Hi, we need a stock-counting robot for mid-size pallet warehouses. Today their people spend nights on a lift, reading labels. The robot should drive down an aisle, about a metre off the rack, and photograph the pallet labels on one side, from the floor-level pallets up to labels at 6.5 m. Sprinkler pipes hang at 9 m, so nothing may reach that high. Between jobs it goes through 2.25 m doors. Keep it within 750 by 700 mm on the floor and under 200 kg, so that a tail lift takes it. We'll sell about 40 a year. It's a middle-priced product: cost counts, but safety comes first.

It should run five hours on a charge and recharge without anyone plugging it in. I want at least 0.8 m/s between aisles and 0.25 m/s with the cameras up, and they should be all the way up within 30 seconds. Floors are dry, dusty concrete, level within 1 degree, with dips up to 8 mm that it has to cross without getting stuck.

People share these aisles. It must see them and stop, and they need stop buttons within reach. With the cameras up, somebody leaning on it with 150 N at 1.5 m must not push it over. If the drive fails or a worn part breaks while the cameras are up, they must not come down on anyone. If the robot dies, one person has to get the cameras down and push it out of the aisle, all within five minutes. The sites' own fitters will service it with hand tools.

## Design

## What the aisle asks for

The top label is at 6.5 m and the door at 2.25 m, so the cameras must rise by about 5 m out of a robot some 2 m tall. The base is small for that, so tipping governs the layout. A lean of 150 N at 1.5 m is 225 N m. I set the mass at 150 kg.

| Choice | Alternative | Why it loses |
|---|---|---|
| Six stages of 1,000 mm | Five of 1,000 | Top camera at 1,415 + 5,000 = 6,415 mm, 85 below the top label: it could still read that one, but with little in hand for a higher beam |
| | Five of 1,200 | Overlap falls from 608 to 408 mm, so the guide pads carry 1.5 times the force. A taller tower would cure that, but use up the door's clearance |
| Flat steel-cord belts | 3 mm rope | At the same bend ratio of 25 it needs 75 mm pulleys. Those of section 4 would reach 119 mm from the mast's axis, through the camera rail at 108 |
| Four castors at the corners | Three-point base | Even at 750 x 700 and with the mast in the best place, its tipping lever is about 190 mm, against 235 for four castors on a smaller base |

## Six tubes that rise together

Seven square tubes, from 170 down to 60 mm, nest with 7 mm between them. The largest is fixed to the chassis. Two belts on drums lift the first moving section. Each further pair is anchored two sections down, runs over pulleys on the section between, and ends at the next foot, so all six stages move at once. The upper pairs pull on opposite faces, so the pads bear none of the lift.

Acetal pads guide each joint. Play of 0.15 mm at the foot and 0.1 at the mouth, over about 600 mm, tilts a joint by 0.4 mrad. The roof stands 22 m above the six mouths when those heights are summed, so it moves at least 9 mm from play alone, and more where a tube runs wide.

The cameras ride on one rail behind a long window, at 380, 930 and 1,415 mm. The rail leaves the tower with the roof, and four funnels lead it back in. A lid under the roof covers the electrics meanwhile.

## The winch, and what happens when something breaks

I estimate the moving sections at 7.5, 5.4, 4.7, 4.0, 3.2 and 7.1 kg, the last with the head. Section n rises n times as far as the first, so the main belts carry (7.5 + 2 x 5.4 + ... + 6 x 7.1) x 9.81 = 1,050 N, plus 6 x 25 N from the cable reel: 1.2 kN. The belt winds on itself to a radius of 45 mm, so the drums need 54 N m, and about 70 with friction (an estimate). The motor gives 0.64 x 300 x 0.45 = 86 N m through a reducer rated at 90.

- Each main belt bears 10 kN. One alone, with friction, sees 70 / 0.045 = 1.6 kN.
- The single-start worm locks itself, and the motor's brake holds as well.
- A reel that locks at 0.15 m/s catches the first section, which normally moves at 0.043 m/s.
- A switch on each main belt opens the stop circuit if that belt goes slack.

## A base that stays upright

Half a degree of roll moves the roof 70 mm at 8 m, so the castors are mounted rigidly and the drive wheels are sprung. With the castors trailing the worst way, their wheels stand 235 mm from the middle. On a 1° floor, the sprung drive wheel on the raised side can tilt a leaned-on base by 1.3° more before it leaves the floor. With the centre of mass at about 1.16 m, 189 mm is then left: 150 x 9.81 x 0.189 = 278 N m, or 185 N at 1.5 m.

It takes about 35 J to tip the raised robot. At 0.3 m/s it carries 0.5 x 150 x 0.3² = 7 J; at 1 m/s it would carry 75 J. So the safety controller allows 0.3 m/s with the mast up, forward only.

## Drive wheels that keep their grip

Each wheel, motor and gearbox sits on a rocker that swings 4°, or 10 mm at the wheel. Its spring gives 130 N, which with the drive's own weight puts about 245 N on the wheel. The wheel runs on two 6004 bearings in its own housing, so the gearbox carries no weight.

Rated torque is 0.64 x 20 x 0.9 = 11.5 N m, or 307 N from both wheels. Starting at 0.3 m/s² takes 45 N, plus about 35 N of drag. The spring brakes need a grip of 0.5 x 20 / 0.075 / 245 = 0.54. Dusty concrete isn't shown to give that: the grip must be measured, and the scanners' fields set to the stopping distance that follows.

## Power, eyes and one cable up

A 25.6 V, 60 Ah battery holds 1,536 Wh; five hours at 250 W take 1,250. It charges through two contacts on the front. Two safety scanners on opposite corners look out through an open gap under the deck. They, both stop buttons and the mast's switches feed a dual-channel controller, which drops two contactors in series. One cable with power and data rises beside the mast from a spring reel holding 7 m.

Motors, reducers, castors, bearings, belts, reels, battery, sensors and computers are bought.

## Pieces at 40 a year

This volume pays for no moulds. Extrusion dies are the exception: for the mast tubes, because stock sizes don't keep a 7 mm gap six times over, and for the corner posts.

| Pieces | Material | Process and what it asks |
|---|---|---|
| Chassis plate, webs, lugs | mild steel S235 | laser, bend, weld; tabs place the lugs |
| Ballast, battery tray, winch cheeks | mild steel S235 | laser; tray and cheeks bent |
| Deck, floor frame | aluminium 6061-T6 | laser-cut flat plate |
| Covers, panels, roof, camera rail | aluminium 5052-H32 | laser, bend where needed, powder coat |
| Mast tubes | aluminium 6063-T6 | own extrusions, ends milled square |
| Corner posts, fascias | aluminium 6063-T6 | sawn extrusion and angle |
| Mast foot, section feet, collars, rockers, hangers, head arm | aluminium 6061-T6 | milled |
| Wheels, housings, pulleys, drums | aluminium 6061-T6 | turned |
| Axles, rocker pins, drum shaft | steel C45 | turned |
| Guide pads, spring seats | acetal | turned or milled |
| Corner caps; hoods, funnels, reader pod | ASA; PETG | printed |
| Window | polycarbonate | routed; oversize holes let it grow |

## Building and servicing it

The mast foot's dowel holes are reamed through foot and welded chassis together. Wheel drives, electrics and the fixed tube go in, then the deck with tower frame and winch is lowered over the mast. The sections follow from above, largest first, and come out the same way for new pads or belts. Head, roof and panels close it. Panels come off with hex keys, and the battery slides out at the rear once the lower cover there is off.

Without power, a key switch frees the winch's brake and a hatch opens on the motor's hexagon. Lowering takes 1,389 / 360 x 300 = 1,160 turns with a cordless angle drill. A button frees the wheels.

## Check against the brief

| Target | Verdict |
|---|---|
| Labels to 6.5 m | Met for reach: top camera at 7.4 m. Reading, and coverage near the floor, to be tested |
| Below 9 m | Met: 8.0 m |
| 2.25 m door; 750 x 700 | Met: 2,003 mm over the roof screws; 650 x 600 |
| Under 200 kg | Met at the specified 150 kg. A piece-by-piece estimate gives 172, so weigh the first one |
| 0.8 and 0.25 m/s | Met: 1.0 and 0.3 |
| Up in 30 s | Met: 1,389° at 60°/s is 23 s |
| Five hours | Met at an average of 250 W with a new battery; a fifth of its capacity lost would use up the margin, so the draw must be measured and the battery replaced before then |
| Charges itself | Not shown: the robot has its contacts, but the dock is still to be designed, then docking tested |
| Level within 1° | Met on even floor: the mast may rise up to 1.5°. Not met with a castor in a dip: 1.9° across |
| 8 mm dips | Not met at a sharp edge: the drive wheels follow 10 mm, but there a 50 mm castor needs a push of about its own load. Two carry (150 x 9.81 - 2 x 245) / 2 = 490 N, for which the drive wheels need a grip of 1. Larger castors, a base wide enough for their swing within the 700 mm allowed, and stronger drive springs must be worked out, and the lean again; then to be tested |
| Lean of 150 N | Met by calculation on a 1° floor: 185 N. At 2° it is 165 N, too close for an estimated centre of mass: to be checked on the first robot, with its larger castors |
| Stops for people; buttons in reach | Two buttons at 785 mm; stopping to be tested |
| Nothing comes down | Not met while the mast is lowered by hand: a stuck section could drop. Nor once an upper belt is lost unseen, as its partner then holds alone. Belts and holding devices are doubled; to be tested by releasing each |
| Down and aside in five minutes | To be tested; pushing should take about 35 N on an even floor. Not met with two castors at a sharp 8 mm edge: about 490 N, too much for one person, so this too waits for the larger castors |
| Dust | Vents filtered, window sealed; heat and dust to be tested |
| Hand-tool service | Met for panels and battery. New belts or pads mean lifting sections out and driving out pressed keeper pins: to be tested |
| Middle price | Not costed: made and bought pieces must be priced at 40 a year before release |

The trade-offs, and what they still ask:

- A hard knock from a truck still overturns it with the mast up. So the mast must be kept down unless trucks are shut out of the aisle.
- A castor in an 8 mm dip can tilt the base by 0.9° across and 0.8° along at once. Added to a sloping floor, that can keep the mast down. The limit must go from 1.5° to 2°, taken separately along and across, where 150 x 9.81 x 0.168 = 247 N m still stands 165 N.
- The loss of one upper belt isn't detected. Its partner carries the section, and the belts are inspected at each service. Over people that isn't enough: a lost belt must be found before the mast next rises, and keep it down.
- The mast comes down by its own weight. A stuck upper section shows only as a difference between two encoders, which stops the winch. Lowered by hand without power, it could stick unseen and then drop: a stuck section must stop the lowering then too.

Not yet in the model that follows:

- Holding up release: shutting trucks out, finding a lost upper belt, guarded hand lowering, castors with a wider base, drive springs, and the charging dock.
- Also holding it up: the 2° limit, a setting to be made only once the lean is shown at 2°.

design.py (build123d, millimetres) builds the pieces and their assembly, and ends with product, the parts list, where each made piece names the folder of its shop programs. Its other words: bodies: what moves as one, the first standing still; joins: how the copies of a body hold; joints: a tree, each at 0 in the pose drawn; stops: copies that meet at the end of a range; couples: gears, screws, belts and cables; rolls: how it runs on the floor; springs: their two ends; cables: drawn only; order: each copy with the way it comes from, and how far; show: about six seconds of the product at work; along: threaded on before the wire is fixed; yearly: how many are made in a year; spec: the ratings, loads, sizes and flows of such a product; drives: what moves each axis; tools: tool points with their payload; tolerances: datums, sizes and fits that matter, by piece. Part 1 of 6:

FILE: design.py
"""Stock-counting robot: a differential-drive base and a closed tower, out of which a belt-driven telescopic mast lifts three cameras.
It drives along x and reads the rack on its -y side."""

import functools
import math

from build123d import *


HEIGHT = 2000
THIN, COVER_T = 1.5, 2.5  # aluminium sheet of the tower, and of the base's covers, which get kicked; also their inner bend radius
LONG_R = 3  # inner radius where it is bent over the tower's height
CLEAR = {3: 3.4, 4: 4.5, 5: 5.5, 6: 6.6, 8: 9, 10: 11}  # ISO 273 clearance holes
PITCH = {3: 0.5, 4: 0.7, 5: 0.8, 6: 1, 8: 1.25, 10: 1.5, 12: 1.75}  # ISO 261 coarse threads
CLINCH = {3: (4.2, 6.3, 1.5), 4: (5.4, 7.9, 2), 5: (6.4, 8.7, 2), 6: (8.7, 11, 4)}  # self-clinching nuts: hole in the sheet, body's diameter and height
CLINCH_HOLE = {size: nut[0] for size, nut in CLINCH.items()}
RIVET_NUT, RIVET_NUT_HEAD, RIVET_NUT_THREAD = (6, 8.2), (9, 1), 4.5  # M4, set from outside: hole and depth as set, head, length of the thread at its far end
LEAD_IN, BEARING_PRESS = 0.5, 0.015  # bearing seats in aluminium are N7
CLIP_PLAY = 0.5  # between a circlip and what its pin goes through

# Base, outside
BASE_L, BASE_W, BASE_R = 650, 600, 30
COVER_Z = 30  # lower edge of the covers
CORNER_LEG, CORNER_WALL, CORNER_LID = 58, 4, 6  # corner caps, from the centre of their round
CORNER_HOLES = [(10, -20), (-20, 10)]
SLOT_Z, SLOT_H = 79, 30  # openings in the covers
SIDE_TAB, END_TAB = (100, 150), (70, 138)  # width and top of the post in the middle of each cover
COVER_LIP, COVER_SCREW_IN = 19, 13
SIDE_COVER_SCREWS, END_COVER_SCREWS = (-200, -90, 90, 200), (-185, 185)
SKIRT_T, SKIRT_Z = 2, (15, 98)
DECK_Z, DECK_T = 232, 8
FASCIA = (20, 40, 2)  # angle under the deck's edge
FASCIA_SCREW_IN, FASCIA_SCREW = 12, 160
HOOD_LEG, HOOD_H, HOOD_WALL = 48, 49, 3
SCANNER_IN, SCANNER_W, SCANNER_H = 12, 60, 86
SCANNER_HOLES = [(20, -20), (-20, 20)]
SHROUD_Y, SHROUD_FLAT, SHROUD_WING, SHROUD_TOP = 248.5, 203, 72, 225
SHROUD_TAB, SHROUD_SCREW = (120, 195), (160, 263)
RAIL_W, RAIL_H, RAIL_L, RAIL_X, STUB_L = 30, 15, 490, 240, 130  # the bars that the tower stands on

# Chassis
PLATE_Z, PLATE_T, PLATE_IN = 100, 8, 5
WEB_Y, WEB_T, WEB_L = 155, 5, 554
WEB_LIP_L, WEB_LIP, WEB_EAR = 470, 50, 25
WEB_WINDOW = (175, 200, 120, 24)  # x, z, length, height: cable way over each motor drive
MOTOR_SLOT, MOTOR_TOP = 84, 120
WELL_X, WELL_Y = (-110, 80), (166, 279)  # wheel and rocker
BAY_X, BAY_W = -132, 310  # battery bay, open to the rear
CASTOR_AT = [(x, y) for x in (-275, 275) for y in (-250, 250)]  # as far out as they can swivel inside the corner caps
CASTOR_BLOCK = 75  # square, between each castor and the chassis plate
DECK_SCREWS = [(x, y) for x in (-200, -35, 35, 200) for y in (-195, 195)]
BALLAST_X, BALLAST_L, BALLAST_W, BALLAST_T = 180, 200, 270, 20
BALLAST_BOLTS = [(212, y) for y in range(-120, 121, 80)]
BATTERY, BATTERY_SOCKET = (146, 300, 166), (-120, 150)
BATTERY_Z, BATTERY_EAR, BATTERY_SCREW = 24, 3, (180, 128)
BATTERY_NOSE, BATTERY_GRIP = (20, 6), (120, 56)  # its tapered front corners; length and height of its handle
BATTERY_PLUG, DOCK_L, DOCK_SCREWS = (12, 44, 18), 30, (8, 22)  # the battery plugs itself into a socket on the right web as it slides home
POLE_Y, POLE_PIN, POLE_TIP, POLE_MOUTH, POLE_D = 11, (6, 14), 2, 9, 8  # the socket's tapered pins find the battery's sunk contacts from 3.5 aside
DATA_TONGUE = (8, 6, 8)  # between the pins, with the contacts of the battery's data line
TRAY_X, TRAY_T, TRAY_L, TRAY_LIP, TRAY_PLAY = -225, 2, 180, 24, 0.5  # the tray guides the battery within this play a side
TRAY_SCREWS = [(x, y) for x in (-255, -155) for y in (-169, 169)]
CHARGER_X, CHARGER = 306, (26, 240, 36)  # insulating block of the charging contacts
CHARGER_SCREW, CONTACT_Y, CONTACT, CONTACT_SCREW = 30, 85, (60, 20, 6), 20
SLEEVE_D, SLEEVE_FLANGE, LOCK_WASHER, TERMINAL = 8, (12, 2), (4.1, 7.6, 0.9), (8, 1.6, 14, 4.2)  # DIN 127 washer; ring terminal: width, thickness, reach, barrel
CHARGE_HOLE, CHARGE_Z = (288, 65, 14), 150  # the charging leads rise through bushes in the chassis plate here, and pass the front wall at this height
WAY_FRONT, WAY_REAR = (192, 0, 56, 220), (-70, 136, 60, 30)  # cable ways from base to tower: x, y, length, width

# Wheel drives. Along the axle, 0 is the gearbox's face.
TRACK, WHEEL_D, WHEEL_W, RIM_D, RIM_WALL, TYRE_BORE = 480, 150, 45, 130, 8, 126
RIM_LIP_D, RIM_LIP = 136, 2.5  # on both sides of the tyre
GEAR_Y, WHEEL_RATIO = 182, 20
FRAME, PILOT, PILOT_H, BOLT_CIRCLE, SHAFT_D = 60, 50, 3, 70, 14  # 60 mm servo flange: pilot 50, four M5 on 70, shaft 14
GEAR_L, GEAR_FLANGE, MOTOR_L, MOTOR_FLANGE, MOTOR_PLUGS = 62, 14, 112, 8, (-50, -102)
ROCKER_T, ROCKER_H, ROCKER_HUB, ROCKER_TAIL = 30, 36, 66, 4
PIVOT_X, STOP_X, SPRING_X = 150, 100, -80
PIN_D, PIN_HOLE, BUFFER_BORE, BUFFER_D, STOP_HOLE = 12, 12, 19, 25.5, 25
LUG_T, LUG_GAP, LUG_R, LUG_TAB, TAB_PLAY = 8, 32.5, 16, 20, 0.2  # a tab in a slot of the chassis plate places each lug for welding
SPRING_D, SPRING_WIRE, SPRING_FREE, SPRING_FITTED, SPRING_COILS = 28, 2.8, 134, 94, 12  # 130 N here is 245 N on the wheel, which leaves 70% of the weight on the castors
SEAT_T, SPIGOT_D, SPIGOT_L = 4, 21, 24
ADJUSTER_H, ADJUSTER_THREAD, ADJUSTER_STUD, TOMMY_HOLE = 12, 16, 75, (5.2, 7)  # it runs 16 either way on its stud: 80 to 180 N
WHEEL_BEARING = (20, 42, 12)  # 6004
BEARING_AT, SPACER_L, SPACER_D = 36, 4, 26
HOUSING_D, HOUSING_FLANGE, HOUSING_FLANGE_T, HOUSING_SPIGOT = 56, 82, 8, 4
COUPLING_D, COUPLING_AT, HUB_D, HUB_END, AXLE_END = 27, 5, 40, 91, 112
AXLE_WASHER, WIDE_WASHER = (13, 35, 5), (6.4, 18, 1.6)  # DIN 6340 M12, ISO 7093 M6
GEAR_KEY, HUB_KEY = (5, 20, 18), (6, 14, 79)  # DIN 6885 A: width, length, place
RUN_OUT_D = 6  # cross hole at the end of the axle's inner keyway
KEY_DEPTH = {5: (3, 2.3), 6: (3.5, 2.8)}  # in the shaft, in the hub

# Tower, outside
TOWER_L, TOWER_W, TOWER_R = 510, 360, 12
FLOOR_T = 6
RIDGE_Y, SLOPE, CAP_T, CAP_GAP = -90, 27, 2, 2.5  # the roof falls to the rear
POST_FACE, POST_LEG, POST_WALL, POST_CORE, POST_PORT, POST_SCREW = 23, 46, 4, 17, 10.5, 40
POST_WEB, POST_PAD = 2, 11  # each leg is a thin web, with a pad of the full wall for the screws
SEAM, POST_THREAD = 0.5, 18
FRONT_SCREW_Z, REAR_SCREW_Z = (300, 840, 1380, 1920), (300, 800, 1300, 1800)
STRIP_W, STRIP_Z = 8, (340, 1945)  # status light strips beside the front panel
SURROUND_W, SURROUND_Z, SURROUND_H = 280, (290, 1975), 20
WINDOW_W, WINDOW_Z, WINDOW_R = 170, (355, 1920), 8
PANE_T, PANE_LAP, GASKET_T, PANE_HOLE = 3, 45, 3, 8  # the holes leave the pane room to grow
PANE_WASHER, PANE_FLANGE = (4.3, 6, 5), (12, 1)  # shoulder washers: bore, diameter and length of the neck, which lets the foam be squeezed by a third; their flange
STANDOFF_L, STANDOFF_D = 14, 7.1  # M4 self-clinching standoffs
WINDOW_SCREWS = [(x, 570 + 595 * k) for x in (-118, 118) for k in range(3)]
VENTS, VENT_W, VENT_H = [(x, z) for x in (-185, 185) for z in (350, 1405)], 18, 130
FILTER_LAP, FILTER_T = 7, 5
POD_AT, POD_D, POD_H, READER_D, READER_L, READER_EYE = (215, 445), 125, 42, 40, 32, 34
POD_SCREWS, POD_CABLE = [(-45, 12), (-20, 42)], (-32, -8)
GLAND_D, GLAND_POCKET, POD_WAY = 12, (22, 7.5), (10, 24)  # M12 x 1.5 gland behind the pod
GRIP_AT, GRIP_L, HANDLE_AT, HANDLE_L = (190, 660), 64, (10, 985), 96
HANDLE_ROD, HANDLE_H, HANDLE_R, HANDLE_THREAD = 8, 28, 12, 9
STIFFENER = (262, 40, 6)  # behind the handle, between the posts; the panel is screwed to a post at each of its ends
LAMPS_AT, BUTTONS_AT, ISOLATOR_AT, STOP_AT = [(50, 1300), (50, 1050)], [(15, 840), (20, 570)], (15, 710), (105, 785)  # y, z
ISOLATOR_HOLE, ISOLATOR_PIP = 22, (14.5, 3)  # a pip under the bezel keeps the switch from turning: place, diameter
DEPTH_CAMERA_Z, DEPTH_CAMERA, DEPTH_SCREW = 1500, (110, 28, 25), 48  # on the leading face
AERIALS_AT, AERIAL_STUD = [(-120, 1650), (120, 1650)], 12  # on the rear panel
RELEASE_AT, LOCK_AT = (170, 985), (30, 700)  # on the rear panel: a button frees the wheels' brakes, and a key switch the winch's
HATCH_AT, HATCH, HATCH_LAP = (135, 695), (104, 130), 16  # in the rear panel, over the winch motor's shaft

# Tower, inside
FLOOR_OPENING = (-222, 100, 115)  # from x, to x, half width
TOWER_BOLTS = [(x, y) for x in (-RAIL_X, RAIL_X) for y in (-110, 110)] + [(0, s * y) for s in (-1, 1) for y in (128, 148)]
RING_T, RING_LIP, RING_OPENING, RING_SCREW_DOWN, MID_RING_Z = 2.5, 20, (-142, 122), 16, 1100
TIE_SCREWS = [(-55, 107), (55, 107)]
PANEL_X, PANEL_W, PANEL_T, PANEL_LIP, PANEL_SCREWS = 126, 186, 3, 26, [(148, -80), (148, 80)]  # electronics plate

# Mast. Every section hangs on two belts, either of which carries it alone. Those of sections 2 to 6 pull on opposite faces, so that the pads bear none of the lift.
STAGES, STROKE = 6, 1000  # the cap rises to 8 m, which is what this base carries safely
OVERRUN = 10  # from the end of the stroke to the hard stops; the top switch trips halfway
TUBE, TUBE_WALL, TUBE_R = [170, 151, 132, 114, 96, 78, 60], [2.5, 2.5, 2, 2, 2, 2, 2], 4  # extruded for the maker and drawn to size, within 0.25 across
MOUTH_Z, MOUTH_STEP, HEAD_STEP = 1758, 24, 32  # top of the fixed section; each further one stands a step higher
LANE = [38, -8, 19, 16, -5, -8]  # how far each section's pulleys stand off the middle of their faces, so that they pass each other when stowed
MAST_FOOT, MAST_FLANGE, MAST_SPIGOT, MAST_HOLLOW, MAST_HOLLOW_R = 250, 22, 16, 142, 12
MAST_BOLTS = [(x, y) for x in (-112, 112) for y in (-112, -55, 55, 112)]
MAST_DOWELS, MAST_SCREW_SIDE = [(-70, -112), (70, 112)], 50
FOOT_FLANGE, FOOT_SPIGOT, FOOT_RIM, FOOT_HOLLOW_R, FOOT_SCREW_Z = 4, 12, 14, 7, 6
FIT, TUBE_LEAD_IN = 0.3, 1  # a side, for what goes into or over a tube
FOOT_PAD_D, FOOT_PAD_T, FOOT_PAD_IN, FOOT_PAD_Z, PEG_D, PEG_H = 10, 6.35, 9.5, 8, 4, 2.4
PAD_SHIM = (4, 8, 0.5)  # DIN 988, chosen from 0.1 to 1 for each foot pad to leave 0.15 at the outer tube's tightest place
PAD_T, PAD_LEG, PAD_H, PAD_RIM, PAD_R, PAD_PLAY = 6, 14, 14, (2.5, 1.5), 3.2, 0.1  # mouth pads; two set screws behind each set its play, and take up wear
PAD_SCREW_IN, PAD_SCREW_L, PAD_SCREW_Z, PAD_SCREW_HOLE, PAD_RECESS = 4, 10, -6, 7.8, 1.8  # the screws pass freely through the tube's wall
STOP_STUD, STOP_ASIDE = (4.1, 12, 4), 8  # two steel rings, blind riveted to each section from outside, meet the collar round it: bore, diameter, height
RIVET_D, RIVET_HEAD, RIVET_BULB, RIVET_MANDREL = 4, (8.4, 0.6, 1.7), 5.8, 3.7  # head: diameter, rim, crown; the set end, and the mandrel's head behind it
COLLAR_WALL, COLLAR_SKIRT, COLLAR_LIP, COLLAR_PLAY, COLLAR_R = 8, 12, 10, 1.5, 2.8
FIRST_COLLAR_WALL = 12  # the fixed section's collar bears the twist of the main pulleys, which hang outside its tube
COLLAR_CHAMFER, CLAMP_SCREW_L, ANCHOR_EAR = 6, 8, 18  # a set screw in each corner clamps the collar on its tube
DOG_SCREW_L, DOG_D, DOG_L, DOG_SIDE = 12, 4, 3, 50  # ISO 4028 M6: two dog points in the fixed section's wall hold its collar down against the belts
NOTCH, BELT_NOTCH, NUT_ROOM = (13, 15), (10, 20), 34  # a collar's notch reaches further from the pulley's middle beside the ear, which passes the pin's end
BELT_W, BELT_T, BELT_END = 12, 1.2, (30, 14)  # flat steel-cord belts of 3.9 kN, for pulleys from 25; length and width of their swaged plates
MAIN_BELT_W, MAIN_BELT_T, MAIN_END, MAIN_END_SCREWS = 20, 2, (36, 24), [(0, -6), (0, 6)]  # of section 1: 10 kN, for pulleys from 50
END_T, END_HOLE = 4, 7.5
FERRULE, STUD_L, STUD_OUT = (5, 14, 18), 23, 7.5  # a belt's upper end; the nut on its M5 stud takes up 5 or lets out 2, to share the load and take up stretch
PULLEY_D, PULLEY_FLANGE, PULLEY_LIP, PULLEY_BEARING = 30, 34, 1, (10, 14, 14)  # HK1014-2RS
MAIN_PULLEY_D, MAIN_FLANGE, MAIN_LIP, MAIN_BEARING = 52, 57, 1.5, (16, 22, 20)  # HK1620-2RS
BELT_PLAY, NEEDLE_PRESS = 1, 0.03  # between the flanges; the seats of needle cups in aluminium are R7
PIN_PRESS, DOWEL_PRESS = 0.03, 0.01  # the holes of the pulleys' pins, and of their keepers, are reamed this much under
PIN_OUT, PIN_CLIP_PLAY, CLIP_GROOVE_W = 2.5, 0.2, 1.1  # the pins are hardened h6 shaft; they stand out of both legs, and have a circlip at each end
PIN_CLIPS = {10: (9.6, 3.3), 16: (15.2, 3.7)}  # DIN 471: groove, lug
CLEVIS_L, CLEVIS_W, CLEVIS_H, CLEVIS_T, CLEVIS_HOLES, PULLEY_UP = 22, 22, 44, 3, [(-5, 0), (5, 0)], 21  # sawn from channel
KEEPER_D, KEEPER_GAP = 3, 0.4  # a pin over the flanges, closer than a belt is thick
HANGER, HANGER_LEG, HANGER_BASE, HANGER_HOLES, MAIN_DOWN, MAIN_WINDOW = (30, 35, 56), 5, 12, [(-8, 0), (8, 0)], 42, 50  # its base is the main belt's keeper
REEL_Z, REEL_NOSE, REEL_SCREW, REEL_T = 1680, 30, 30, 4  # the strap's end plate passes the hole for the nose
CABLE_REEL_Z, CABLE_REEL_D, CABLE_REEL_W, CABLE_REEL_SCREW, HEAD_CABLE_AT = 1300, 190, 76, 107, (112, -76)
STOW_SENSOR_AT, SENSOR, SENSOR_SCREW, SENSOR_WINDOW = (50, -135), (46, 26, 10), 17, 16.5
SLACK_Z, SLACK_BODY, SLACK_SCREW, SLACK_TOP, SLACK_HEAD = (1510, 1610), (31, 52, 30), 10, 8, 22  # EN 50047 position switches, one for each main belt
SLACK_SUNK, SLACK_GLAND, SLACK_SHAFT = (8, 4), (14, 10), 7
SLACK_LEVER, SLACK_ROLLER, SLACK_OUT, SLACK_SWING = 35, (18, 12), 28, 40  # the taut belt holds the sprung lever in; 15 degrees further out, its contacts open

# Winch. Its shaft runs in the reducer and in one self-aligning bearing.
DRUM_X, DRUM_Z, DRUM_PITCH, DRUM_CORE, DRUM_FLANGE, DRUM_W, DRUM_LIP = -157, 400, 82.5, 70, 104, 22, 4  # the belt winds on itself: the pitch diameter is its mean over the stroke
DRUM_SPIGOT, DRUM_DISC_T, DISC_SCREW_R, DISC_SCREW_ANGLES, DISC_THREAD = 30, 3, 24, (-100, -45, 45, 100), 10  # one flange is a disc that is screwed on
DRUM_FLAT, DRUM_BEND, DRUM_END, DRUM_END_THREAD = 19, 25, (30, 21), 12  # the belt's swaged plate is screwed to a flat, which runs into the bed at the belt's least radius
SHOE_W, SHOE_TIP, SHOE_GAP, SHOE_FLOOR, SHOE_SUNK = 21.5, 5, 0.2, 3, 12  # a shoe over the plate makes the bed round again for the next turns
DEAD_WRAP = 540  # degrees of belt that stay on the drum
CHEEK_Y, CHEEK_T, CHEEK_W, CHEEK_R, CHEEK_FOOT, CHEEK_SCREW = 62, 8, 110, 12, 30, (35, 97)
CHEEK_WINDOW = (312, 60, 50)  # height of its middle, width, height
WINCH_SHAFT, ENCODER_BORE, ENCODER_SCREW, ENCODER_POST = 20, 12, 35, 35
WORM_OFFSET, WORM_W, WORM_HALF, WORM_BOLT, WORM_PAD, WORM_RATIO = 50, 88, 60, 30, 3, 300
WORM_TILT = 10  # leans the motor's hexagon in under the hatch
DRUM_KEYS, WORM_KEY = [(6, 28, s * LANE[0]) for s in (-1, 1)], (6, 50, 112)
RESCUE_HEX = (10, 14)  # on the winch motor's shaft, to wind the mast down without power

# Head: the rail and what it carries is seen through the window
HEAD_Y, HEAD_W, HEAD_SIDE, HEAD_TAB, HEAD_LIP = 108, 190, 54, 60, 35
ARM_T, ARM_BAR, ARM_HOLE, ARM_EAR, ARM_SCREWS, ARM_SCREW_SIDE = 16, (164, 14), 30, 12, (-60, -44, 44, 60), 20
HEAD_CABLE_Z, HEAD_TIP, LOOKOUT_AT, LOOKOUT_EYE = 1968, (18, 40), (72, 1870), (24, 28)  # the rail's tapered lower corners; a depth camera looks ahead through its side
RAIL_BUSH = (12.5, 5)  # lines the hole for the head's cable: diameter, length
GUIDE_Z, GUIDE_H, GUIDE_THROAT, GUIDE_PLAY, GUIDE_FLARE, GUIDE_HOOK, GUIDE_BACK = (460, 1930), 60, 20, 1.5, 9.5, 10, 21  # funnels round the rail's sides, behind the surround
GUIDE_SCREWS = [(16, 10), (16, 34)]
CAP_POST_D, CAP_POST_THREAD, CAP_POSTS, CAP_SCREWS, RANGER_X = 10, 14, [(-74, -101), (74, -101)], [(-18, -135), (18, -135)], 60
CAMERA_Z, CAMERA_W, CAMERA_L, LENS_D, LENS_L, CAMERA_SCREW = (380, 930, 1415), 40, 30, 32, 32, 14
BARS_AT, BAR, BAR_SCREW = [(x, 540 + 440 * k) for x in (-62, 62) for k in range(3)], (24, 400), 150
BOARD_T, BOARD_HOLE_IN, BOARD_POST = 1.6, 5, 10
STROBE_Z, STROBE_BOARD = 1690, (100, 50)
POWER_AT, POWER_BOARD = (203, 90), (120, 110)
POWER_PLUGS = [(-44, 13 * k - 39) for k in range(7)] + [(44, 0)]  # seven fused outputs and the inlet
GUARD_POST, GUARD_T, GUARD_WINDOWS = 20, 1.5, [(-44, 0, 14, 90), (44, 0, 14, 22)]  # a clear guard over the power board, open only at its plugs
STROBE_PLUGS, BAR_PLUG = [(13 * k - 32.5, -14) for k in range(6)] + [(0, 17), (16, 17)], 185  # six bars, supply and trigger

# Bought electrical units: length, width, height, cooling fins, and each socket as (along, across, side; side 0 is the top)
UNIT_EAR, UNIT_EAR_T, PLUG_H = 6, 3, 6
CASES = {
    "drive": (100, 60, 30, 0, [(x, 0, 0) for x in range(-36, 37, 18)] + [(x, 19, 0) for x in (-27, 0, 27)]),
    "converter": (100, 60, 30, 0, [(x, 0, 0) for x in (-30, 0, 30)]),
    "contactor": (40, 44, 56, 0, [(-12, -8, 0), (12, -8, 0), (0, 14, 0)]),
    "diode": (40, 44, 56, 0, [(-12, -8, 0), (12, -8, 0)]),
    "fuse": (60, 44, 26, 0, [(-20, 0, 0), (20, -12, 0), (20, 12, 0)]),
    "block": (70, 36, 36, 0, [(x, y, 0) for y in (-9, 9) for x in (-24, 0, 24)]),
    "safety": (120, 100, 60, 0, [(x, 0, s) for s in (-1, 1) for x in range(-49, 50, 14)] + [(x, 0, 0) for x in (-36, 0, 36)] + [(36, 30, 0)]),
    "computer": (150, 130, 55, 9, [(x, 0, s) for s in (-1, 1) for x in range(-60, 61, 24)]),
    "switch": (90, 80, 30, 0, [(x, 0, s) for s in (-1, 1) for x in (-28, 0, 28)] + [(-20, -20, 0), (-20, 20, 0)]),
    "router": (70, 80, 26, 0, [(-16, 0, -1), (16, 0, -1), (0, 0, 1)]),
    "inertial": (30, 36, 16, 0, [(0, 0, 1)]),
    "hub": (110, 60, 24, 0, [(x, 0, -1) for x in (-44, -30, 30, 44)] + [(x, 0, 1) for x in (0, 20, 34)]),
    "ranger": (22, 40, 20, 0, [(0, 0, -1)]),
    "lookout": (36, 36, 44, 0, [(0, 0, 1)]),
    "rescue": (110, 50, 60, 0, [(x, y, 0) for y in (-12, 12) for x in (-36, 0, 36)] + [(-18, 0, 0), (18, 0, 0)]),
}
DRIVE_X, DRIVE_Z, HUB_Z = 175, 146, 1800
CONTACTORS_AT, DIODE_AT, FUSE_AT, BLOCK_AT, RESCUE_AT = [(168, -125), (168, -75)], (168, -25), (245, -110), (245, -20), (90, 146)
PANEL_UNITS = [("inertial", 305), ("safety", 405), ("computer", 570), ("computer", 755), ("switch", 905), ("router", 1020)]

# Twin-wheel swivel castor with a short trail, as made for guided vehicles
CASTOR_D = 50  # wheel diameter
CASTOR_W = 17  # width of each tread
CASTOR_H = 80  # total height, floor to plate top
CASTOR_PL = 76  # side of the plate
CASTOR_PT = 3  # plate thickness
CASTOR_HX = 60  # bolt holes apart
CASTOR_OFF = 15  # axle behind the swivel axis
CASTOR_WEB = 6  # the body's web, between the wheels
CASTOR_AXLE = 10  # axle
CASTOR_RACE = 56  # diameter of the swivel bearing
CASTOR_RH = 10  # height of each of its two races
CASTOR_PIN = 16  # king pin

# UCFL204 flanged bearing unit
UNIT_A = 113  # length of the flange
UNIT_W = 60  # width of the flange
UNIT_E = 90  # bolt spacing
UNIT_HOLE = 12  # bolt hole
UNIT_G = 12  # flange thickness
UNIT_HUB = 25.5  # height of the housing
UNIT_I = 15  # height of the bearing's middle
UNIT_BORE = 20  # shaft diameter
UNIT_SEAT = 47  # ball seat of the insert
UNIT_B = 31  # inner ring's length
UNIT_SHORT = 12.7  # inner ring from the middle to its short end
UNIT_BO = 17  # insert's outer ring width
UNIT_RIM = 28.2  # inner ring's outside
UNIT_GRUB = 6  # two grub screws, 120 degrees apart
UNIT_END = 4.8  # grub screws from the long end

# Flanged plain bush
BUSH_BORE = 12  # shaft diameter
BUSH_OD = 14  # housing bore
BUSH_L = 12  # length in all, flange included
BUSH_FLANGE = 20  # flange diameter
BUSH_T = 1  # flange thickness
BUSH_CH = 0.8  # length of the lead-in outside

# Emergency stop button
STOP_D = 22  # threaded body in the hole
STOP_COLLAR = 29.5  # collar diameter
STOP_COLLAR_H = 11  # collar height
STOP_HEAD = 40  # mushroom head diameter
STOP_HEAD_H = 19  # head height
STOP_RISE = 39  # head's top above the panel, without a key
STOP_TRAVEL = 5  # travel to the latch
STOP_KEY_D = 0  # lock barrel in the head, 0 for twist release
STOP_PANEL = 2  # panel thickness that it is drawn for
STOP_MAX_PANEL = 5  # thickest panel
STOP_NUT = 29  # fixing ring diameter
STOP_NUT_H = 6  # fixing ring height
STOP_DEEP = 47  # depth behind the panel's front, without solder tabs
STOP_BLOCK_W = 10  # width of one contact block
STOP_BLOCK_L = 38  # length of the contact blocks
STOP_BLOCKS = 3  # contact blocks side by side
STOP_SCREW = 5.5  # head of a terminal screw, turned from behind (0: solder tabs)
STOP_TERM_W = 0  # solder tab's width (0: screw terminals)
STOP_TERM_T = 0  # solder tab's thickness
STOP_TERM_L = 0  # solder tab's length

# Indicator lamp
LAMP_D = 16  # barrel's thread
LAMP_HEAD = 18  # bezel diameter
LAMP_HEADH = 2  # bezel height
LAMP_LENS = 10.5  # lens diameter
LAMP_DOME = 1.8  # lens stands above the bezel by
LAMP_BARREL = 26  # barrel length behind the bezel
LAMP_AF = 19  # nut across flats
LAMP_NUT = 2.5  # nut thickness
LAMP_PANEL = 2  # panel thickness that the nut is drawn for
LAMP_LEADS = 8  # length of the leads
LAMP_WIRE = 1.6  # lead diameter, over the insulation

# Push button
BUTTON_BARREL = 19  # barrel thread, major diameter
BUTTON_HEAD = 22  # head diameter
BUTTON_HEAD_H = 2  # head height
BUTTON_BUTTON = 14.5  # button diameter
BUTTON_RAISE = 0.3  # how far the button stands above the head
BUTTON_TRAVEL = 2.5  # button travel
BUTTON_THREAD_L = 16  # threaded length behind the panel's front
BUTTON_DEPTH = 30  # depth behind the panel's front, without the tabs
BUTTON_TABS = [[-4.75, 0], [0, 0], [4.75, 0]]  # tabs' places, x and y
BUTTON_TAB_L = 7  # tab length
BUTTON_NUT = 22  # nut across flats
BUTTON_PANEL = 2  # panel thickness for which the nut is drawn
BUTTON_RING = []  # diameter of the light ring, on lit sizes

# Key switch
LOCK_D = 22  # threaded barrel in the hole
LOCK_LUG = (3, 12.7)  # width and reach of the lug that keeps it from turning
LOCK_KEYWAY = (4, 3)  # across the barrel's end, for the rib of the contacts' carrier
LOCK_BEZEL = 30  # bezel diameter
LOCK_RIM = 9  # bezel height above the panel
LOCK_FACE = 19  # diameter of the turning part in the bezel
LOCK_TALL = 42  # top of the key above the panel
LOCK_DRAWN = 45  # the key when off, left of upright
LOCK_PANEL = THIN  # panel thickness that the nut is drawn for
LOCK_BLOCKS = 2  # contact blocks, side by side
LOCK_DEPTH = 45  # depth behind the panel's front, without wires

# Sizes that follow from the others
PLATE_TOP, DECK_TOP = PLATE_Z + PLATE_T, DECK_Z + DECK_T
FLOOR_Z = DECK_TOP + RAIL_H
FLOOR_TOP = FLOOR_Z + FLOOR_T
AXLE_Z, ROCKER_Y = WHEEL_D / 2, GEAR_Y + ROCKER_T / 2
ROCK = math.degrees(2 * math.asin((BUFFER_BORE - PIN_D) / 4 / (PIVOT_X - STOP_X)))
SPRING_Z = AXLE_Z + ROCKER_TAIL + SEAT_T
RIM_AT = TRACK / 2 - WHEEL_W / 2 - GEAR_Y
HOUSING_END = BEARING_AT + 2 * WHEEL_BEARING[2] + SPACER_L
FLANGE_HOLES = [(s * BOLT_CIRCLE / 2 / math.sqrt(2), t * BOLT_CIRCLE / 2 / math.sqrt(2)) for s in (-1, 1) for t in (-1, 1)]
STAGGER = FOOT_FLANGE + FOOT_SPIGOT
TUBE_Z = [PLATE_TOP + MAST_FLANGE] + [PLATE_TOP + MAST_FLANGE + MAST_SPIGOT + FOOT_FLANGE + STAGGER * n for n in range(STAGES)]
TUBE_TOP = [MOUTH_Z + MOUTH_STEP * n for n in range(STAGES)] + [MOUTH_Z + MOUTH_STEP * (STAGES - 1) + HEAD_STEP]
TUBE_GAP = (TUBE[0] - TUBE[1]) / 2 - TUBE_WALL[0]
PULLEY_W, MAIN_W = BELT_W + BELT_PLAY + 2 * PULLEY_LIP, MAIN_BELT_W + BELT_PLAY + 2 * MAIN_LIP
BELT_R, MAIN_BELT_R = (PULLEY_D + BELT_T) / 2, (MAIN_PULLEY_D + MAIN_BELT_T) / 2
PULLEY_OUT = [TUBE[n + 1] / 2 + TUBE_GAP / 2 + (BELT_R if n else MAIN_BELT_R) for n in range(STAGES)]  # each belt runs down the middle of its gap
KEEPER_UP = PULLEY_UP + PULLEY_FLANGE / 2 + KEEPER_GAP + KEEPER_D / 2
HEAD_DEPTH = LONG_R + THIN + HEAD_SIDE
GUIDE_HALF = TOWER_W / 2 - THIN - HEAD_Y - HEAD_DEPTH / 2
TOP_SENSOR_Z = TUBE_Z[1] - FOOT_FLANGE + STROKE + OVERRUN / 2
RING_Z = (MID_RING_Z, TUBE_TOP[0] - COLLAR_SKIRT - RING_T)
CAP_Z = HEIGHT - CAP_T
WALL_TOP = CAP_Z - CAP_GAP
PANE_OUT = STANDOFF_L + PANE_FLANGE[1]
HEAD_Z = FLOOR_TOP + SENSOR[2] + 5
ARM_TOP = TUBE_TOP[STAGES] + ARM_T
DRUM_TURN = STROKE / (math.pi * DRUM_PITCH) * 360
BEND_AT = Vector(DRUM_BEND - DRUM_FLAT, math.sqrt((DRUM_CORE / 2 - DRUM_BEND) ** 2 - (DRUM_BEND - DRUM_FLAT) ** 2))  # centre of the arc from the drum's flat to its bed
BEND_END = BEND_AT.normalized() * DRUM_CORE / 2
STOWED_R = (DRUM_CORE + MAIN_BELT_T) / 2 + MAIN_BELT_T  # where the main belts leave their drums
UP, DOWN, FORE, AFT, LEFT, RIGHT = (0, 0, 1), (0, 0, -1), (1, 0, 0), (-1, 0, 0), (0, 1, 0), (0, -1, 0)
LOW = (Align.CENTER, Align.CENTER, Align.MIN)
HIGH = (Align.CENTER, Align.CENTER, Align.MAX)


def stepped(start, *steps, bore=False):
    """A turned outline (diameter, z) from steps (diameter, up to z), with a lead-in on every outer corner."""
    points, sign = [], -1 if bore else 1
    for k, (d, end) in enumerate(steps):
        before, after = (steps[j][0] if 0 <= j < len(steps) else None for j in (k - 1, k + 1))
        edge = d - 2 * sign * LEAD_IN
        points += [(edge, start), (d, start + LEAD_IN)] if before is None or sign * (d - before) > 2 * LEAD_IN else [(d, start)]
        points += [(d, end - LEAD_IN), (edge, end)] if after is None or sign * (d - after) > 2 * LEAD_IN else [(d, end)]
        start = end
    return points


def clipped_pin(d, grip):
    """Outline of a pin about its middle, and its two DIN 471 grooves (diameter, from, to)."""
    inner, outer = grip / 2 + PIN_CLIP_PLAY, grip / 2 + PIN_CLIP_PLAY + CLIP_GROOVE_W
    return stepped(-grip / 2 - PIN_OUT, (d, grip / 2 + PIN_OUT)), [(PIN_CLIPS[d][0], -outer, -inner), (PIN_CLIPS[d][0], inner, outer)]


def headed_pin(d, head, head_t, grip, groove):
    """Outline of a pin under its head at z = 0, and its DIN 471 groove (diameter, from, to)."""
    return stepped(-head_t, (head, 0), (d, grip + 4)), (groove, grip + CLIP_PLAY, grip + CLIP_PLAY + 1.1)


# Outlines of the turned pieces, outside and inside
WHEEL_SEAT = WHEEL_BEARING[1] - BEARING_PRESS
HOUSING = (stepped(ROCKER_T - HOUSING_SPIGOT, (PILOT - 0.04, ROCKER_T), (HOUSING_FLANGE, ROCKER_T + HOUSING_FLANGE_T), (HOUSING_D, HOUSING_END)),
           stepped(ROCKER_T - HOUSING_SPIGOT, (WHEEL_SEAT, BEARING_AT + WHEEL_BEARING[2]), (WHEEL_BEARING[1] - 5, HOUSING_END - WHEEL_BEARING[2]), (WHEEL_SEAT, HOUSING_END), bore=True))
AXLE_RELIEF = (9.5, HUB_END - 3.5, HUB_END - 0.5)  # behind the thread: diameter, from, to
AXLE = (stepped(COUPLING_AT, (COUPLING_D, BEARING_AT), (WHEEL_BEARING[0], AXLE_RELIEF[1]), AXLE_RELIEF[::2], (12, AXLE_END)), [])
AXLE_BORE_END, AXLE_SLOT_END = BEARING_AT - 3, BEARING_AT - 6.5
WHEEL = (stepped(RIM_AT - RIM_LIP, (RIM_LIP_D, RIM_AT + WHEEL_W + RIM_LIP), (HUB_D, HUB_END)),
         stepped(RIM_AT - RIM_LIP, (RIM_D - 2 * RIM_WALL, HOUSING_END + SPACER_L), (WHEEL_BEARING[0], HUB_END), bore=True))
TYRE_BED = (RIM_D, RIM_AT, RIM_AT + WHEEL_W)
SPACER = (stepped(0, (SPACER_D, SPACER_L)), stepped(0, (WHEEL_BEARING[0] + 0.2, SPACER_L), bore=True))
ROCKER_PIN, ROCKER_GROOVE = headed_pin(PIN_D - 0.05, 18, 3, LUG_GAP + 2 * LUG_T, 11.5)
SEAT = (stepped(0, (SPRING_D + 2, SEAT_T), (SPIGOT_D, SEAT_T + SPIGOT_L)), stepped(0, (CLEAR[6], SEAT_T + SPIGOT_L), bore=True))
ADJUSTER = (stepped(-SPIGOT_L, (SPIGOT_D, 0), (SPRING_D + 2, ADJUSTER_H)), [])
SLEEVE = (stepped(-SLEEVE_FLANGE[1], (SLEEVE_FLANGE[0], 0), (SLEEVE_D - 0.1, CHARGER[0])), [(CLEAR[4], -SLEEVE_FLANGE[1]), (CLEAR[4], CHARGER[0])])
FOOT_PAD = (stepped(-PEG_H, (PEG_D + 0.05, 0), (FOOT_PAD_D, FOOT_PAD_T))[:-2] + [(FOOT_PAD_D, FOOT_PAD_T - TUBE_LEAD_IN), (FOOT_PAD_D - 2 * TUBE_LEAD_IN, FOOT_PAD_T)], [])
PULLEY = (stepped(-PULLEY_W / 2, (PULLEY_FLANGE, PULLEY_W / 2)), stepped(-PULLEY_W / 2, (PULLEY_BEARING[1] - NEEDLE_PRESS, PULLEY_W / 2), bore=True))
PULLEY_TREAD = (PULLEY_D, PULLEY_LIP - PULLEY_W / 2, PULLEY_W / 2 - PULLEY_LIP)
MAIN_PULLEY = (stepped(-MAIN_W / 2, (MAIN_FLANGE, MAIN_W / 2)), stepped(-MAIN_W / 2, (MAIN_BEARING[1] - NEEDLE_PRESS, MAIN_W / 2), bore=True))
MAIN_TREAD = (MAIN_PULLEY_D, MAIN_LIP - MAIN_W / 2, MAIN_W / 2 - MAIN_LIP)
PULLEY_PIN, PULLEY_GROOVES = clipped_pin(PULLEY_BEARING[0], CLEVIS_W)
MAIN_PIN, MAIN_GROOVES = clipped_pin(MAIN_BEARING[0], HANGER[1])
DRUM_HALF = DRUM_W / 2 + DRUM_LIP
DRUM = (stepped(-DRUM_HALF, (DRUM_FLANGE, -DRUM_W / 2)) + [(DRUM_CORE, -DRUM_W / 2), (DRUM_CORE, DRUM_W / 2), (DRUM_SPIGOT, DRUM_W / 2)] + stepped(0, (DRUM_SPIGOT, DRUM_HALF))[2:],
        stepped(-DRUM_HALF, (WINCH_SHAFT, DRUM_HALF), bore=True))
ENCODER_Y = CHEEK_Y + CHEEK_T + ENCODER_POST
DRUM_SHAFT = (stepped(-ENCODER_Y - 20, (ENCODER_BORE, -ENCODER_Y), (WINCH_SHAFT - 0.02, CHEEK_Y + CHEEK_T + WORM_W - 10)), [])


# Places
def seat(at, out, along=None):
    """A place whose z points along out."""
    return Location(Plane(at, x_dir=along, z_dir=out))


def facing(out, distance):
    """A wall that looks along out: its x runs to the right as seen from outside, its y is the height above the floor."""
    return seat(Vector(out) * distance, out, Vector(UP).cross(Vector(out)))


def spread(places, points, z=0):
    """Each of the points (x, y), at the height z, on each of the places."""
    return [place * Pos(x, y, z) for place in places for x, y in points]


def roof(y):
    """Top of the tower's walls."""
    return WALL_TOP - max(y - RIDGE_Y, 0) * math.tan(math.radians(SLOPE))


def corners_of(board):
    return [(s * (board[0] / 2 - BOARD_HOLE_IN), t * (board[1] / 2 - BOARD_HOLE_IN)) for s in (-1, 1) for t in (-1, 1)]


def ears_of(case):
    return [(s * (CASES[case][0] / 2 + UNIT_EAR), 0) for s in (-1, 1)]


def belt_lanes(n):
    """The two belts that run over the pulleys of section n: x points out of their face, and y = 0 is the belt's middle."""
    if n == 0:
        return [Rot(0, 0, 180) * Pos(0, s * LANE[0]) for s in (1, -1)]
    return [Rot(0, 0, 90 * (n - 1) + a) * Pos(0, LANE[n]) for a in (0, 180)]


def round_tube(reach, side, z):
    """Eight places that look outward, two on each face."""
    return [Rot(0, 0, 90 * k) * seat((reach, s * side, z), FORE) for k in range(4) for s in (-1, 1)]


def mast_screws():
    return round_tube(TUBE[0] / 2, MAST_SCREW_SIDE, MAST_SPIGOT / 2)


def foot_pads(n):
    return round_tube(TUBE[n] / 2, TUBE[n] / 2 - FOOT_PAD_IN, FOOT_PAD_Z)


def pad_screws(n, reach):
    """Behind the pads in the mouth of section n; on the smallest collar they keep clear of the clevis two steps down."""
    return round_tube(reach, max(TUBE[n + 1] / 2 - PAD_SCREW_IN, LANE[3] + CLEVIS_W / 2 + PAD_SCREW_IN), PAD_SCREW_Z)


def clamp_screws(reach):
    """In the four corners of a collar, so far from the mast's axis."""
    return [Rot(0, 0, 45 + 90 * k) * seat((reach, 0, PAD_SCREW_Z), FORE) for k in range(4)]


def collar_dogs(reach):
    """In the first collar, on the face opposite the main pulleys."""
    return [seat((reach, s * DOG_SIDE, PAD_SCREW_Z), FORE) for s in (-1, 1)]


def tube_corner(n):
    return (TUBE[n] / 2 - TUBE_R) * math.sqrt(2) + TUBE_R


def foot_ends(n):
    """Where the belts that lift section n end and, on section 1, the arrest strap."""
    return [lane * seat((TUBE[n] / 2, 0, FOOT_SCREW_Z), FORE, UP) for lane in belt_lanes(n - 1) + HERE * (n == 1)]


def foot_screws(n):
    return spread(foot_ends(n), MAIN_END_SCREWS) if n == 1 else foot_ends(n)


def stop_studs(n):
    """On the faces of section n that no belt runs down, its whole travel under the collar outside it; the rivets' ends stand clear of the belts inside."""
    z, aside = TUBE_TOP[n - 1] - STROKE - OVERRUN - STOP_STUD[1] / 2 - TUBE_Z[n], -math.copysign(STOP_ASIDE, LANE[min(n, STAGES - 1)])
    return [Rot(0, 0, 90 * max(n - 1, 1) + a) * seat((TUBE[n] / 2, aside, z), FORE) for a in (0, 180)]


def pulley_seats(n):
    """On collar n: the clevises stand on it, but the main pulleys hang under the first."""
    return [lane * Pos(PULLEY_OUT[n], 0, COLLAR_LIP if n else -COLLAR_SKIRT) for lane in belt_lanes(n)]


def anchors(n):
    """Under the ears of collar n, for the belts that run over the next section's pulleys."""
    return [lane * Pos(PULLEY_OUT[n + 1] + BELT_R, 0) for lane in belt_lanes(n + 1)] if n < STAGES - 1 else []


def head_screws():
    return [seat((t * ARM_SCREW_SIDE, s * TUBE[STAGES] / 2, -FOOT_SPIGOT / 2), (0, s, 0)) for s in (-1, 1) for t in (-1, 1)]


def main_run(z):
    """Where the main belts' middle lies in x, between drum and pulley."""
    low, high = DRUM_X + STOWED_R, -PULLEY_OUT[0] - MAIN_BELT_R
    return low + (high - low) * (z - DRUM_Z) / (MOUTH_Z - COLLAR_SKIRT - MAIN_DOWN - DRUM_Z)


def slack_lever(switch):
    """The lever's shaft looks toward its belt, and x runs to the roller that rides on it."""
    shaft = (switch * Pos(0, SLACK_TOP + SLACK_HEAD / 2, SLACK_BODY[2] / 2)).position
    out = shaft.X - main_run(shaft.Z + 0.8 * SLACK_LEVER) - (MAIN_BELT_T + SLACK_ROLLER[0]) / 2
    return seat(shaft, (0, shaft.Y, 0), (-out, 0, math.sqrt(SLACK_LEVER ** 2 - out ** 2)))


HERE, FLIP, QUARTER = [Location()], Rot(180, 0, 0), Rot(0, 0, 90)
SIDES, ENDS = (RIGHT, LEFT), (AFT, FORE)
CORNERS = [Pos(s * (BASE_L / 2 - BASE_R), t * (BASE_W / 2 - BASE_R)) * Rot(0, 0, 90 * k) for k, (s, t) in enumerate([(1, 1), (-1, 1), (-1, -1), (1, -1)])]
CORNER_UNITS = [corner * Pos(-SCANNER_IN, -SCANNER_IN, DECK_Z - HOOD_WALL) for corner in CORNERS]
CASTORS = [Pos(x, y, CASTOR_H) for x, y in CASTOR_AT]
CASTOR_HOLES = [(s * CASTOR_HX / 2, t * CASTOR_HX / 2) for s in (-1, 1) for t in (-1, 1)]
CASTOR_WHEELS = [at * seat((-CASTOR_OFF, s * (CASTOR_WEB + CASTOR_W + 1) / 2, CASTOR_D / 2 - CASTOR_H), LEFT) for at in CASTORS for s in (-1, 1)]
AXLES = [seat((0, side[1] * GEAR_Y, AXLE_Z), side, FORE) for side in SIDES]
WHEEL_MOTORS = [axle * Pos(0, 0, -GEAR_L) for axle in AXLES]
ROCKER_PINS = [seat((x, side[1] * (ROCKER_Y + LUG_GAP / 2 + LUG_T), AXLE_Z), -Vector(side), FORE) for side in SIDES for x in (PIVOT_X, STOP_X)]
SPRINGS = [Pos(SPRING_X, side[1] * ROCKER_Y, SPRING_Z) for side in SIDES]
COVER_HOLES = [(x, s * (BASE_W / 2 - COVER_SCREW_IN)) for s in (-1, 1) for x in SIDE_COVER_SCREWS] + [(s * (BASE_L / 2 - COVER_SCREW_IN), y) for s in (-1, 1) for y in END_COVER_SCREWS]
SHROUD_HOLES = [(s * SHROUD_SCREW[0], t * SHROUD_SCREW[1]) for s in (-1, 1) for t in (-1, 1)]
FASCIA_HOLES = [(s * FASCIA_SCREW, t * (BASE_W / 2 - FASCIA_SCREW_IN)) for s in (-1, 1) for t in (-1, 1)] + [(s * (BASE_L / 2 - FASCIA_SCREW_IN), t * FASCIA_SCREW) for s in (-1, 1) for t in (-1, 1)]
CHARGER_HOLES = [(CHARGER_X, -CHARGER_SCREW), (CHARGER_X, CHARGER_SCREW)]
CONTACTS = [facing(FORE, CHARGER_X + CHARGER[0] / 2) * Pos(s * CONTACT_Y, SLOT_Z) for s in (-1, 1)]
SLEEVES = spread(CONTACTS, [(-CONTACT_SCREW, 0), (CONTACT_SCREW, 0)], -CHARGER[0])
LUGS = [((PIVOT_X + STOP_X) / 2, side[1] * ROCKER_Y + s * (LUG_GAP + LUG_T) / 2) for side in SIDES for s in (-1, 1)]
SHELVES = [facing(side, WEB_Y + WEB_T) * Pos(-side[1] * x, DRIVE_Z) for x, side in ((DRIVE_X, RIGHT), (DRIVE_X, LEFT), (-DRIVE_X, LEFT), (-DRIVE_X, RIGHT))]
BAY = [("contactor", Pos(x, y, PLATE_TOP)) for x, y in CONTACTORS_AT] + [("diode", Pos(*DIODE_AT, PLATE_TOP)), ("fuse", Pos(*FUSE_AT, PLATE_TOP) * QUARTER), ("block", Pos(*BLOCK_AT, PLATE_TOP) * QUARTER)]
BAY_HOLES = [place * Pos(x, y) for case, place in BAY for x, y in ears_of(case)]
POWER = Pos(*POWER_AT, PLATE_TOP)
DOCK = Pos(BATTERY[0] + BATTERY_PLUG[0] - WEB_L / 2 - BATTERY_EAR, BATTERY_SOCKET[0], BATTERY_Z + BATTERY_SOCKET[1])
POLES = [seat((0, s * POLE_Y, 0), FORE) for s in (-1, 1)]
DOCK_HOLES = [seat((x, -WEB_Y - BATTERY_SOCKET[0], 0), RIGHT) for x in DOCK_SCREWS]
TUBES, MOUTHS = [Pos(0, 0, z) for z in TUBE_Z], [Pos(0, 0, z) for z in TUBE_TOP]
HANGERS, CLEVISES = [MOUTHS[0] * at for at in pulley_seats(0)], [MOUTHS[n] * at for n in range(1, STAGES) for at in pulley_seats(n)]
MAIN_PULLEYS, PULLEYS = [at * seat((0, 0, -MAIN_DOWN), LEFT, FORE) for at in HANGERS], [at * seat((0, 0, PULLEY_UP), LEFT, FORE) for at in CLEVISES]
ANCHORS = [MOUTHS[n] * at for n in range(STAGES) for at in anchors(n)]
WINCH = seat((DRUM_X, 0, DRUM_Z), LEFT, FORE)
DRUMS, DRUM_GRUB = [WINCH * Pos(0, 0, key[2]) for key in DRUM_KEYS], seat((DRUM_CORE / 2, 0, 0), FORE)
DRUM_ANCHOR = seat((-DRUM_FLAT, BEND_AT.Y - DRUM_END[0] + END_HOLE, 0), AFT, LEFT)
DISC_SCREWS = [(DISC_SCREW_R * math.cos(math.radians(a)), DISC_SCREW_R * math.sin(math.radians(a))) for a in DISC_SCREW_ANGLES]
CHEEKS = [Pos(DRUM_X, 0, 0) * facing(side, CHEEK_Y) for side in SIDES]
CHEEK_HOLES = [(DRUM_X + s * CHEEK_SCREW[0], t * CHEEK_SCREW[1]) for s in (-1, 1) for t in (-1, 1)]
DRUM_BEARING = seat((DRUM_X, -CHEEK_Y - CHEEK_T, DRUM_Z), RIGHT, UP)
WORM_WHEEL = WINCH * Pos(0, 0, CHEEK_Y + CHEEK_T)
WORM = WORM_WHEEL * Rot(0, 0, WORM_TILT)
WORM_BOLTS = [(s * WORM_BOLT, t * WORM_BOLT) for s in (-1, 1) for t in (-1, 1)]
WORM_INPUT = seat((-WORM_OFFSET, -WORM_HALF - GEAR_L, WORM_W / 2), LEFT, FORE)

MOTORS = [*WHEEL_MOTORS, WORM * WORM_INPUT]
INPUT_GRUB, ENCODER_GRUB = seat((SHAFT_D / 2 + 5, 0, 10), FORE), seat((ENCODER_BORE / 2 + 4, 0, 14), FORE)
UNIT_GRUBS = [Rot(0, 0, a) * seat((UNIT_BORE / 2 + 4, 0, UNIT_I - UNIT_SHORT + UNIT_B - UNIT_END), FORE) for a in (-60, 60)]
ENCODER, ENCODER_HOLES = seat((DRUM_X, -ENCODER_Y, DRUM_Z), RIGHT, FORE), [(-ENCODER_SCREW, 0), (ENCODER_SCREW, 0)]
POSTS = [Pos(s * TOWER_L / 2, t * TOWER_W / 2) * Rot(0, 0, 90 * k) for k, (s, t) in enumerate([(-1, -1), (1, -1), (1, 1), (-1, 1)])]
FRONT, REAR = facing(RIGHT, TOWER_W / 2 - THIN), facing(LEFT, TOWER_W / 2 - THIN)
CONTROLS, LEADING = facing(AFT, TOWER_L / 2 - THIN), facing(FORE, TOWER_L / 2 - THIN)
FRONT_HOLES, REAR_HOLES = ([(s * (TOWER_L / 2 - POST_SCREW), z) for s in (-1, 1) for z in heights] for heights in (FRONT_SCREW_Z, REAR_SCREW_Z))
SIDE_HOLES = [(s * (TOWER_W / 2 - POST_SCREW), z) for s, heights in ((-1, FRONT_SCREW_Z), (1, REAR_SCREW_Z)) for z in heights]
HANDLE_POSTS = [(s * (TOWER_W / 2 - POST_SCREW), HANDLE_AT[1]) for s in (-1, 1)]
CONTROL_HOLES = [(-y, z) for y, z in SIDE_HOLES] + HANDLE_POSTS
GRIP_HOLES = [(GRIP_AT[0], GRIP_AT[1] + s * GRIP_L / 2) for s in (-1, 1)]
HANDLE_HOLES = [(-HANDLE_AT[0] + s * HANDLE_L / 2, HANDLE_AT[1]) for s in (-1, 1)]
POD = FRONT * Pos(*POD_AT, THIN)
STOPS = [CONTROLS * Pos(-STOP_AT[0], STOP_AT[1], THIN), LEADING * Pos(*STOP_AT, THIN)]
LAMPS, BUTTONS, (ISOLATOR,) = ([CONTROLS * Pos(-y, z, THIN) for y, z in spots] for spots in (LAMPS_AT, BUTTONS_AT, [ISOLATOR_AT]))
BUTTONS, LOCK = BUTTONS + [REAR * Pos(*RELEASE_AT, THIN)], REAR * Pos(*LOCK_AT, THIN)
HATCH_HOLES = [(HATCH_AT[0] + s * (HATCH[0] + HATCH_LAP) / 2, HATCH_AT[1] + t * (HATCH[1] + HATCH_LAP) / 2) for s in (-1, 1) for t in (-1, 1)]
RESCUE = Pos(*RESCUE_AT, FLOOR_TOP)
PANEL = facing(FORE, PANEL_X)
RACK = [(case, PANEL * Pos(0, z, PANEL_T) * QUARTER) for case, z in PANEL_UNITS]
MAST_FRONT, MAST_REAR = (facing(face, TUBE[0] / 2 + RIVET_NUT_HEAD[1]) for face in (FORE, AFT))  # on the rivet nuts' heads
SENSORS = [MAST_FRONT * Pos(LANE[0], TOP_SENSOR_Z), Pos(*STOW_SENSOR_AT, FLOOR_TOP)]
SLACKS = [MAST_REAR * Pos(s * (LANE[0] - SLACK_OUT), z) for s, z in zip((1, -1), SLACK_Z)]
SLACK_HOLES, SLACK_LEVERS = [(-SLACK_SCREW, 0), (SLACK_SCREW, 0)], [slack_lever(at) for at in SLACKS]
SENSOR_HOLES = [(-SENSOR_SCREW, 0), (SENSOR_SCREW, 0)]
REEL, CABLE_REEL = facing(FORE, TUBE[0] / 2) * Pos(0, REEL_Z), MAST_FRONT * Pos(0, CABLE_REEL_Z)
REEL_HOLES, CABLE_REEL_HOLES = [(s * REEL_SCREW, 0) for s in (-1, 1)], [(s * REEL_SCREW, t * CABLE_REEL_SCREW) for s in (-1, 1) for t in (-1, 1)]
REEL_SEATS = spread([REEL], REEL_HOLES)  # near enough to the mouth for a press
RIVET_NUTS = [at * Pos(0, 0, -RIVET_NUT_HEAD[1]) for at in spread([CABLE_REEL], CABLE_REEL_HOLES) + spread(SENSORS[:1], SENSOR_HOLES) + spread(SLACKS, SLACK_HOLES)]
CABLE_OUTLET = seat((HEAD_CABLE_AT[1], CABLE_REEL_D / 2 - 15, HEAD_CABLE_AT[0] - CABLE_REEL.position.X), LEFT)
CABLE_REEL_SOCKETS = [Pos(x, -30, CABLE_REEL_W + PLUG_H) for x in (-15, 15)]
HEAD = facing(RIGHT, HEAD_Y)
HEAD_UNITS = [("hub", Pos(0, HUB_Z, THIN)), ("ranger", Pos(RANGER_X, CAP_Z - 25, THIN)), ("lookout", Pos(*LOOKOUT_AT, THIN) * QUARTER)]
GUIDES = [Pos(0, -HEAD_Y - HEAD_DEPTH / 2, z) * Rot(0, 0, a) * Pos(HEAD_W / 2, 0) for z in GUIDE_Z for a in (0, 180)]
GUIDE_HOLES = [(s * (HEAD_W / 2 + x), z + up) for z in GUIDE_Z for s in (1, -1) for x, up in GUIDE_SCREWS]
SCANNER_SOCKET, LIGHT_SOCKET = seat((-SCANNER_W / 2 - PLUG_H, 9, -14), AFT), seat((9, -SCANNER_W / 2 - PLUG_H, -14), RIGHT)
SCANNER_DATA = seat((-SCANNER_W / 2 - PLUG_H, -9, -14), AFT)
CAMERA_SOCKET, CAMERA_TRIGGER = (seat((x, CAMERA_W / 2 + PLUG_H, 12), LEFT) for x in (-8, 8))
CAMERA_HOLES = [(s * CAMERA_SCREW, z - s * CAMERA_SCREW) for z in CAMERA_Z for s in (-1, 1)]
BAR_HOLES = [(x, z + s * BAR_SCREW) for x, z in BARS_AT for s in (-1, 1)]
STROBE_HOLES = [(x, STROBE_Z + y) for x, y in corners_of(STROBE_BOARD)]
HEAD_UNIT_HOLES = [tuple((place * Pos(*ear)).position)[:2] for case, place in HEAD_UNITS for ear in ears_of(case)]
RING_SEATS = [seat((s * (TOWER_L / 2 - THIN), t * (TOWER_W / 2 - POST_SCREW), z + RING_T - RING_SCREW_DOWN), (s, 0, 0)) for z in RING_Z for s in (-1, 1) for t in (-1, 1)]


# Features that many pieces share
def holes(places, d, depth=None):
    """Holes along each place's z: right through, or from the place down to a depth."""
    with Locations(*places):
        Cylinder(d / 2, depth or 400, align=HIGH if depth else Align.CENTER, mode=Mode.SUBTRACT)


def countersunk(places, size, depth):
    """Seats for ISO 10642 screws."""
    with Locations(*places):
        CounterSinkHole(CLEAR[size] / 2, 1.12 * size, depth, 90)


def circles(points, d):
    with Locations(*points):
        Circle(d / 2, mode=Mode.SUBTRACT)


def cut_out(x, y, length, width, r):
    with Locations((x, y)):
        RectangleRounded(length, width, r, mode=Mode.SUBTRACT)


def band(x0, x1, y0, y1, mode=Mode.ADD):
    with Locations(((x0 + x1) / 2, (y0 + y1) / 2)):
        Rectangle(abs(x1 - x0), abs(y1 - y0), mode=mode)


def flange(start, end, leg, t, angle=90, r=None, on=Location()):
    """A bend and its straight leg on a sheet that lies from z = 0 to t. It leaves to the right of the line from start to end, upward if the angle is positive."""
    r, run, up = r or t, Vector(end) - Vector(start), math.copysign(1, angle)
    side = Plane(on * seat(Vector(start), -run.normalized(), run.normalized().cross(Vector(UP))))
    centre, a = Vector(0, t + r if up > 0 else -r), math.radians(abs(angle))
    arc = lambda radius, turn: centre + Vector(math.sin(turn), -up * math.cos(turn)) * radius
    ahead = Vector(math.cos(a), up * math.sin(a)) * leg
    with BuildSketch(side) as section:
        with BuildLine():
            for radius in (r, r + t):
                ThreePointArc(arc(radius, 0), arc(radius, a / 2), arc(radius, a))
            Line(arc(r, 0), arc(r + t, 0))
            Polyline(arc(r, a), arc(r, a) + ahead, arc(r + t, a) + ahead, arc(r + t, a))
        make_face()
    extrude(section.sketch, amount=run.length, dir=-side.z_dir)


def turn(outside, inside=(), mode=Mode.ADD):
    """Revolves the outlines (diameter, z) about z."""
    back = list(inside)[::-1] or [(0, outside[-1][1]), (0, outside[0][1])]
    with BuildSketch(Plane.XZ) as section:
        Polygon(*[(d / 2, z) for d, z in [*outside, *back]], align=None)
    revolve(section.sketch, Axis.Z, mode=mode)


def groove(d, start, end):
    with BuildSketch(Plane.XZ) as section:
        band(d / 2, d / 2 + 40, start, end)
    revolve(section.sketch, Axis.Z, mode=Mode.SUBTRACT)


def key_seat(shaft, key):
    """Where a key lies, on the shaft's +x side."""
    return seat((shaft / 2 - KEY_DEPTH[key[0]][0], 0, key[2]), FORE, UP)


def shaft_keyway(shaft, key):
    with BuildSketch(Plane(key_seat(shaft, key))) as slot:
        SlotOverall(key[1], key[0])
    extrude(slot.sketch, amount=key[0], mode=Mode.SUBTRACT)
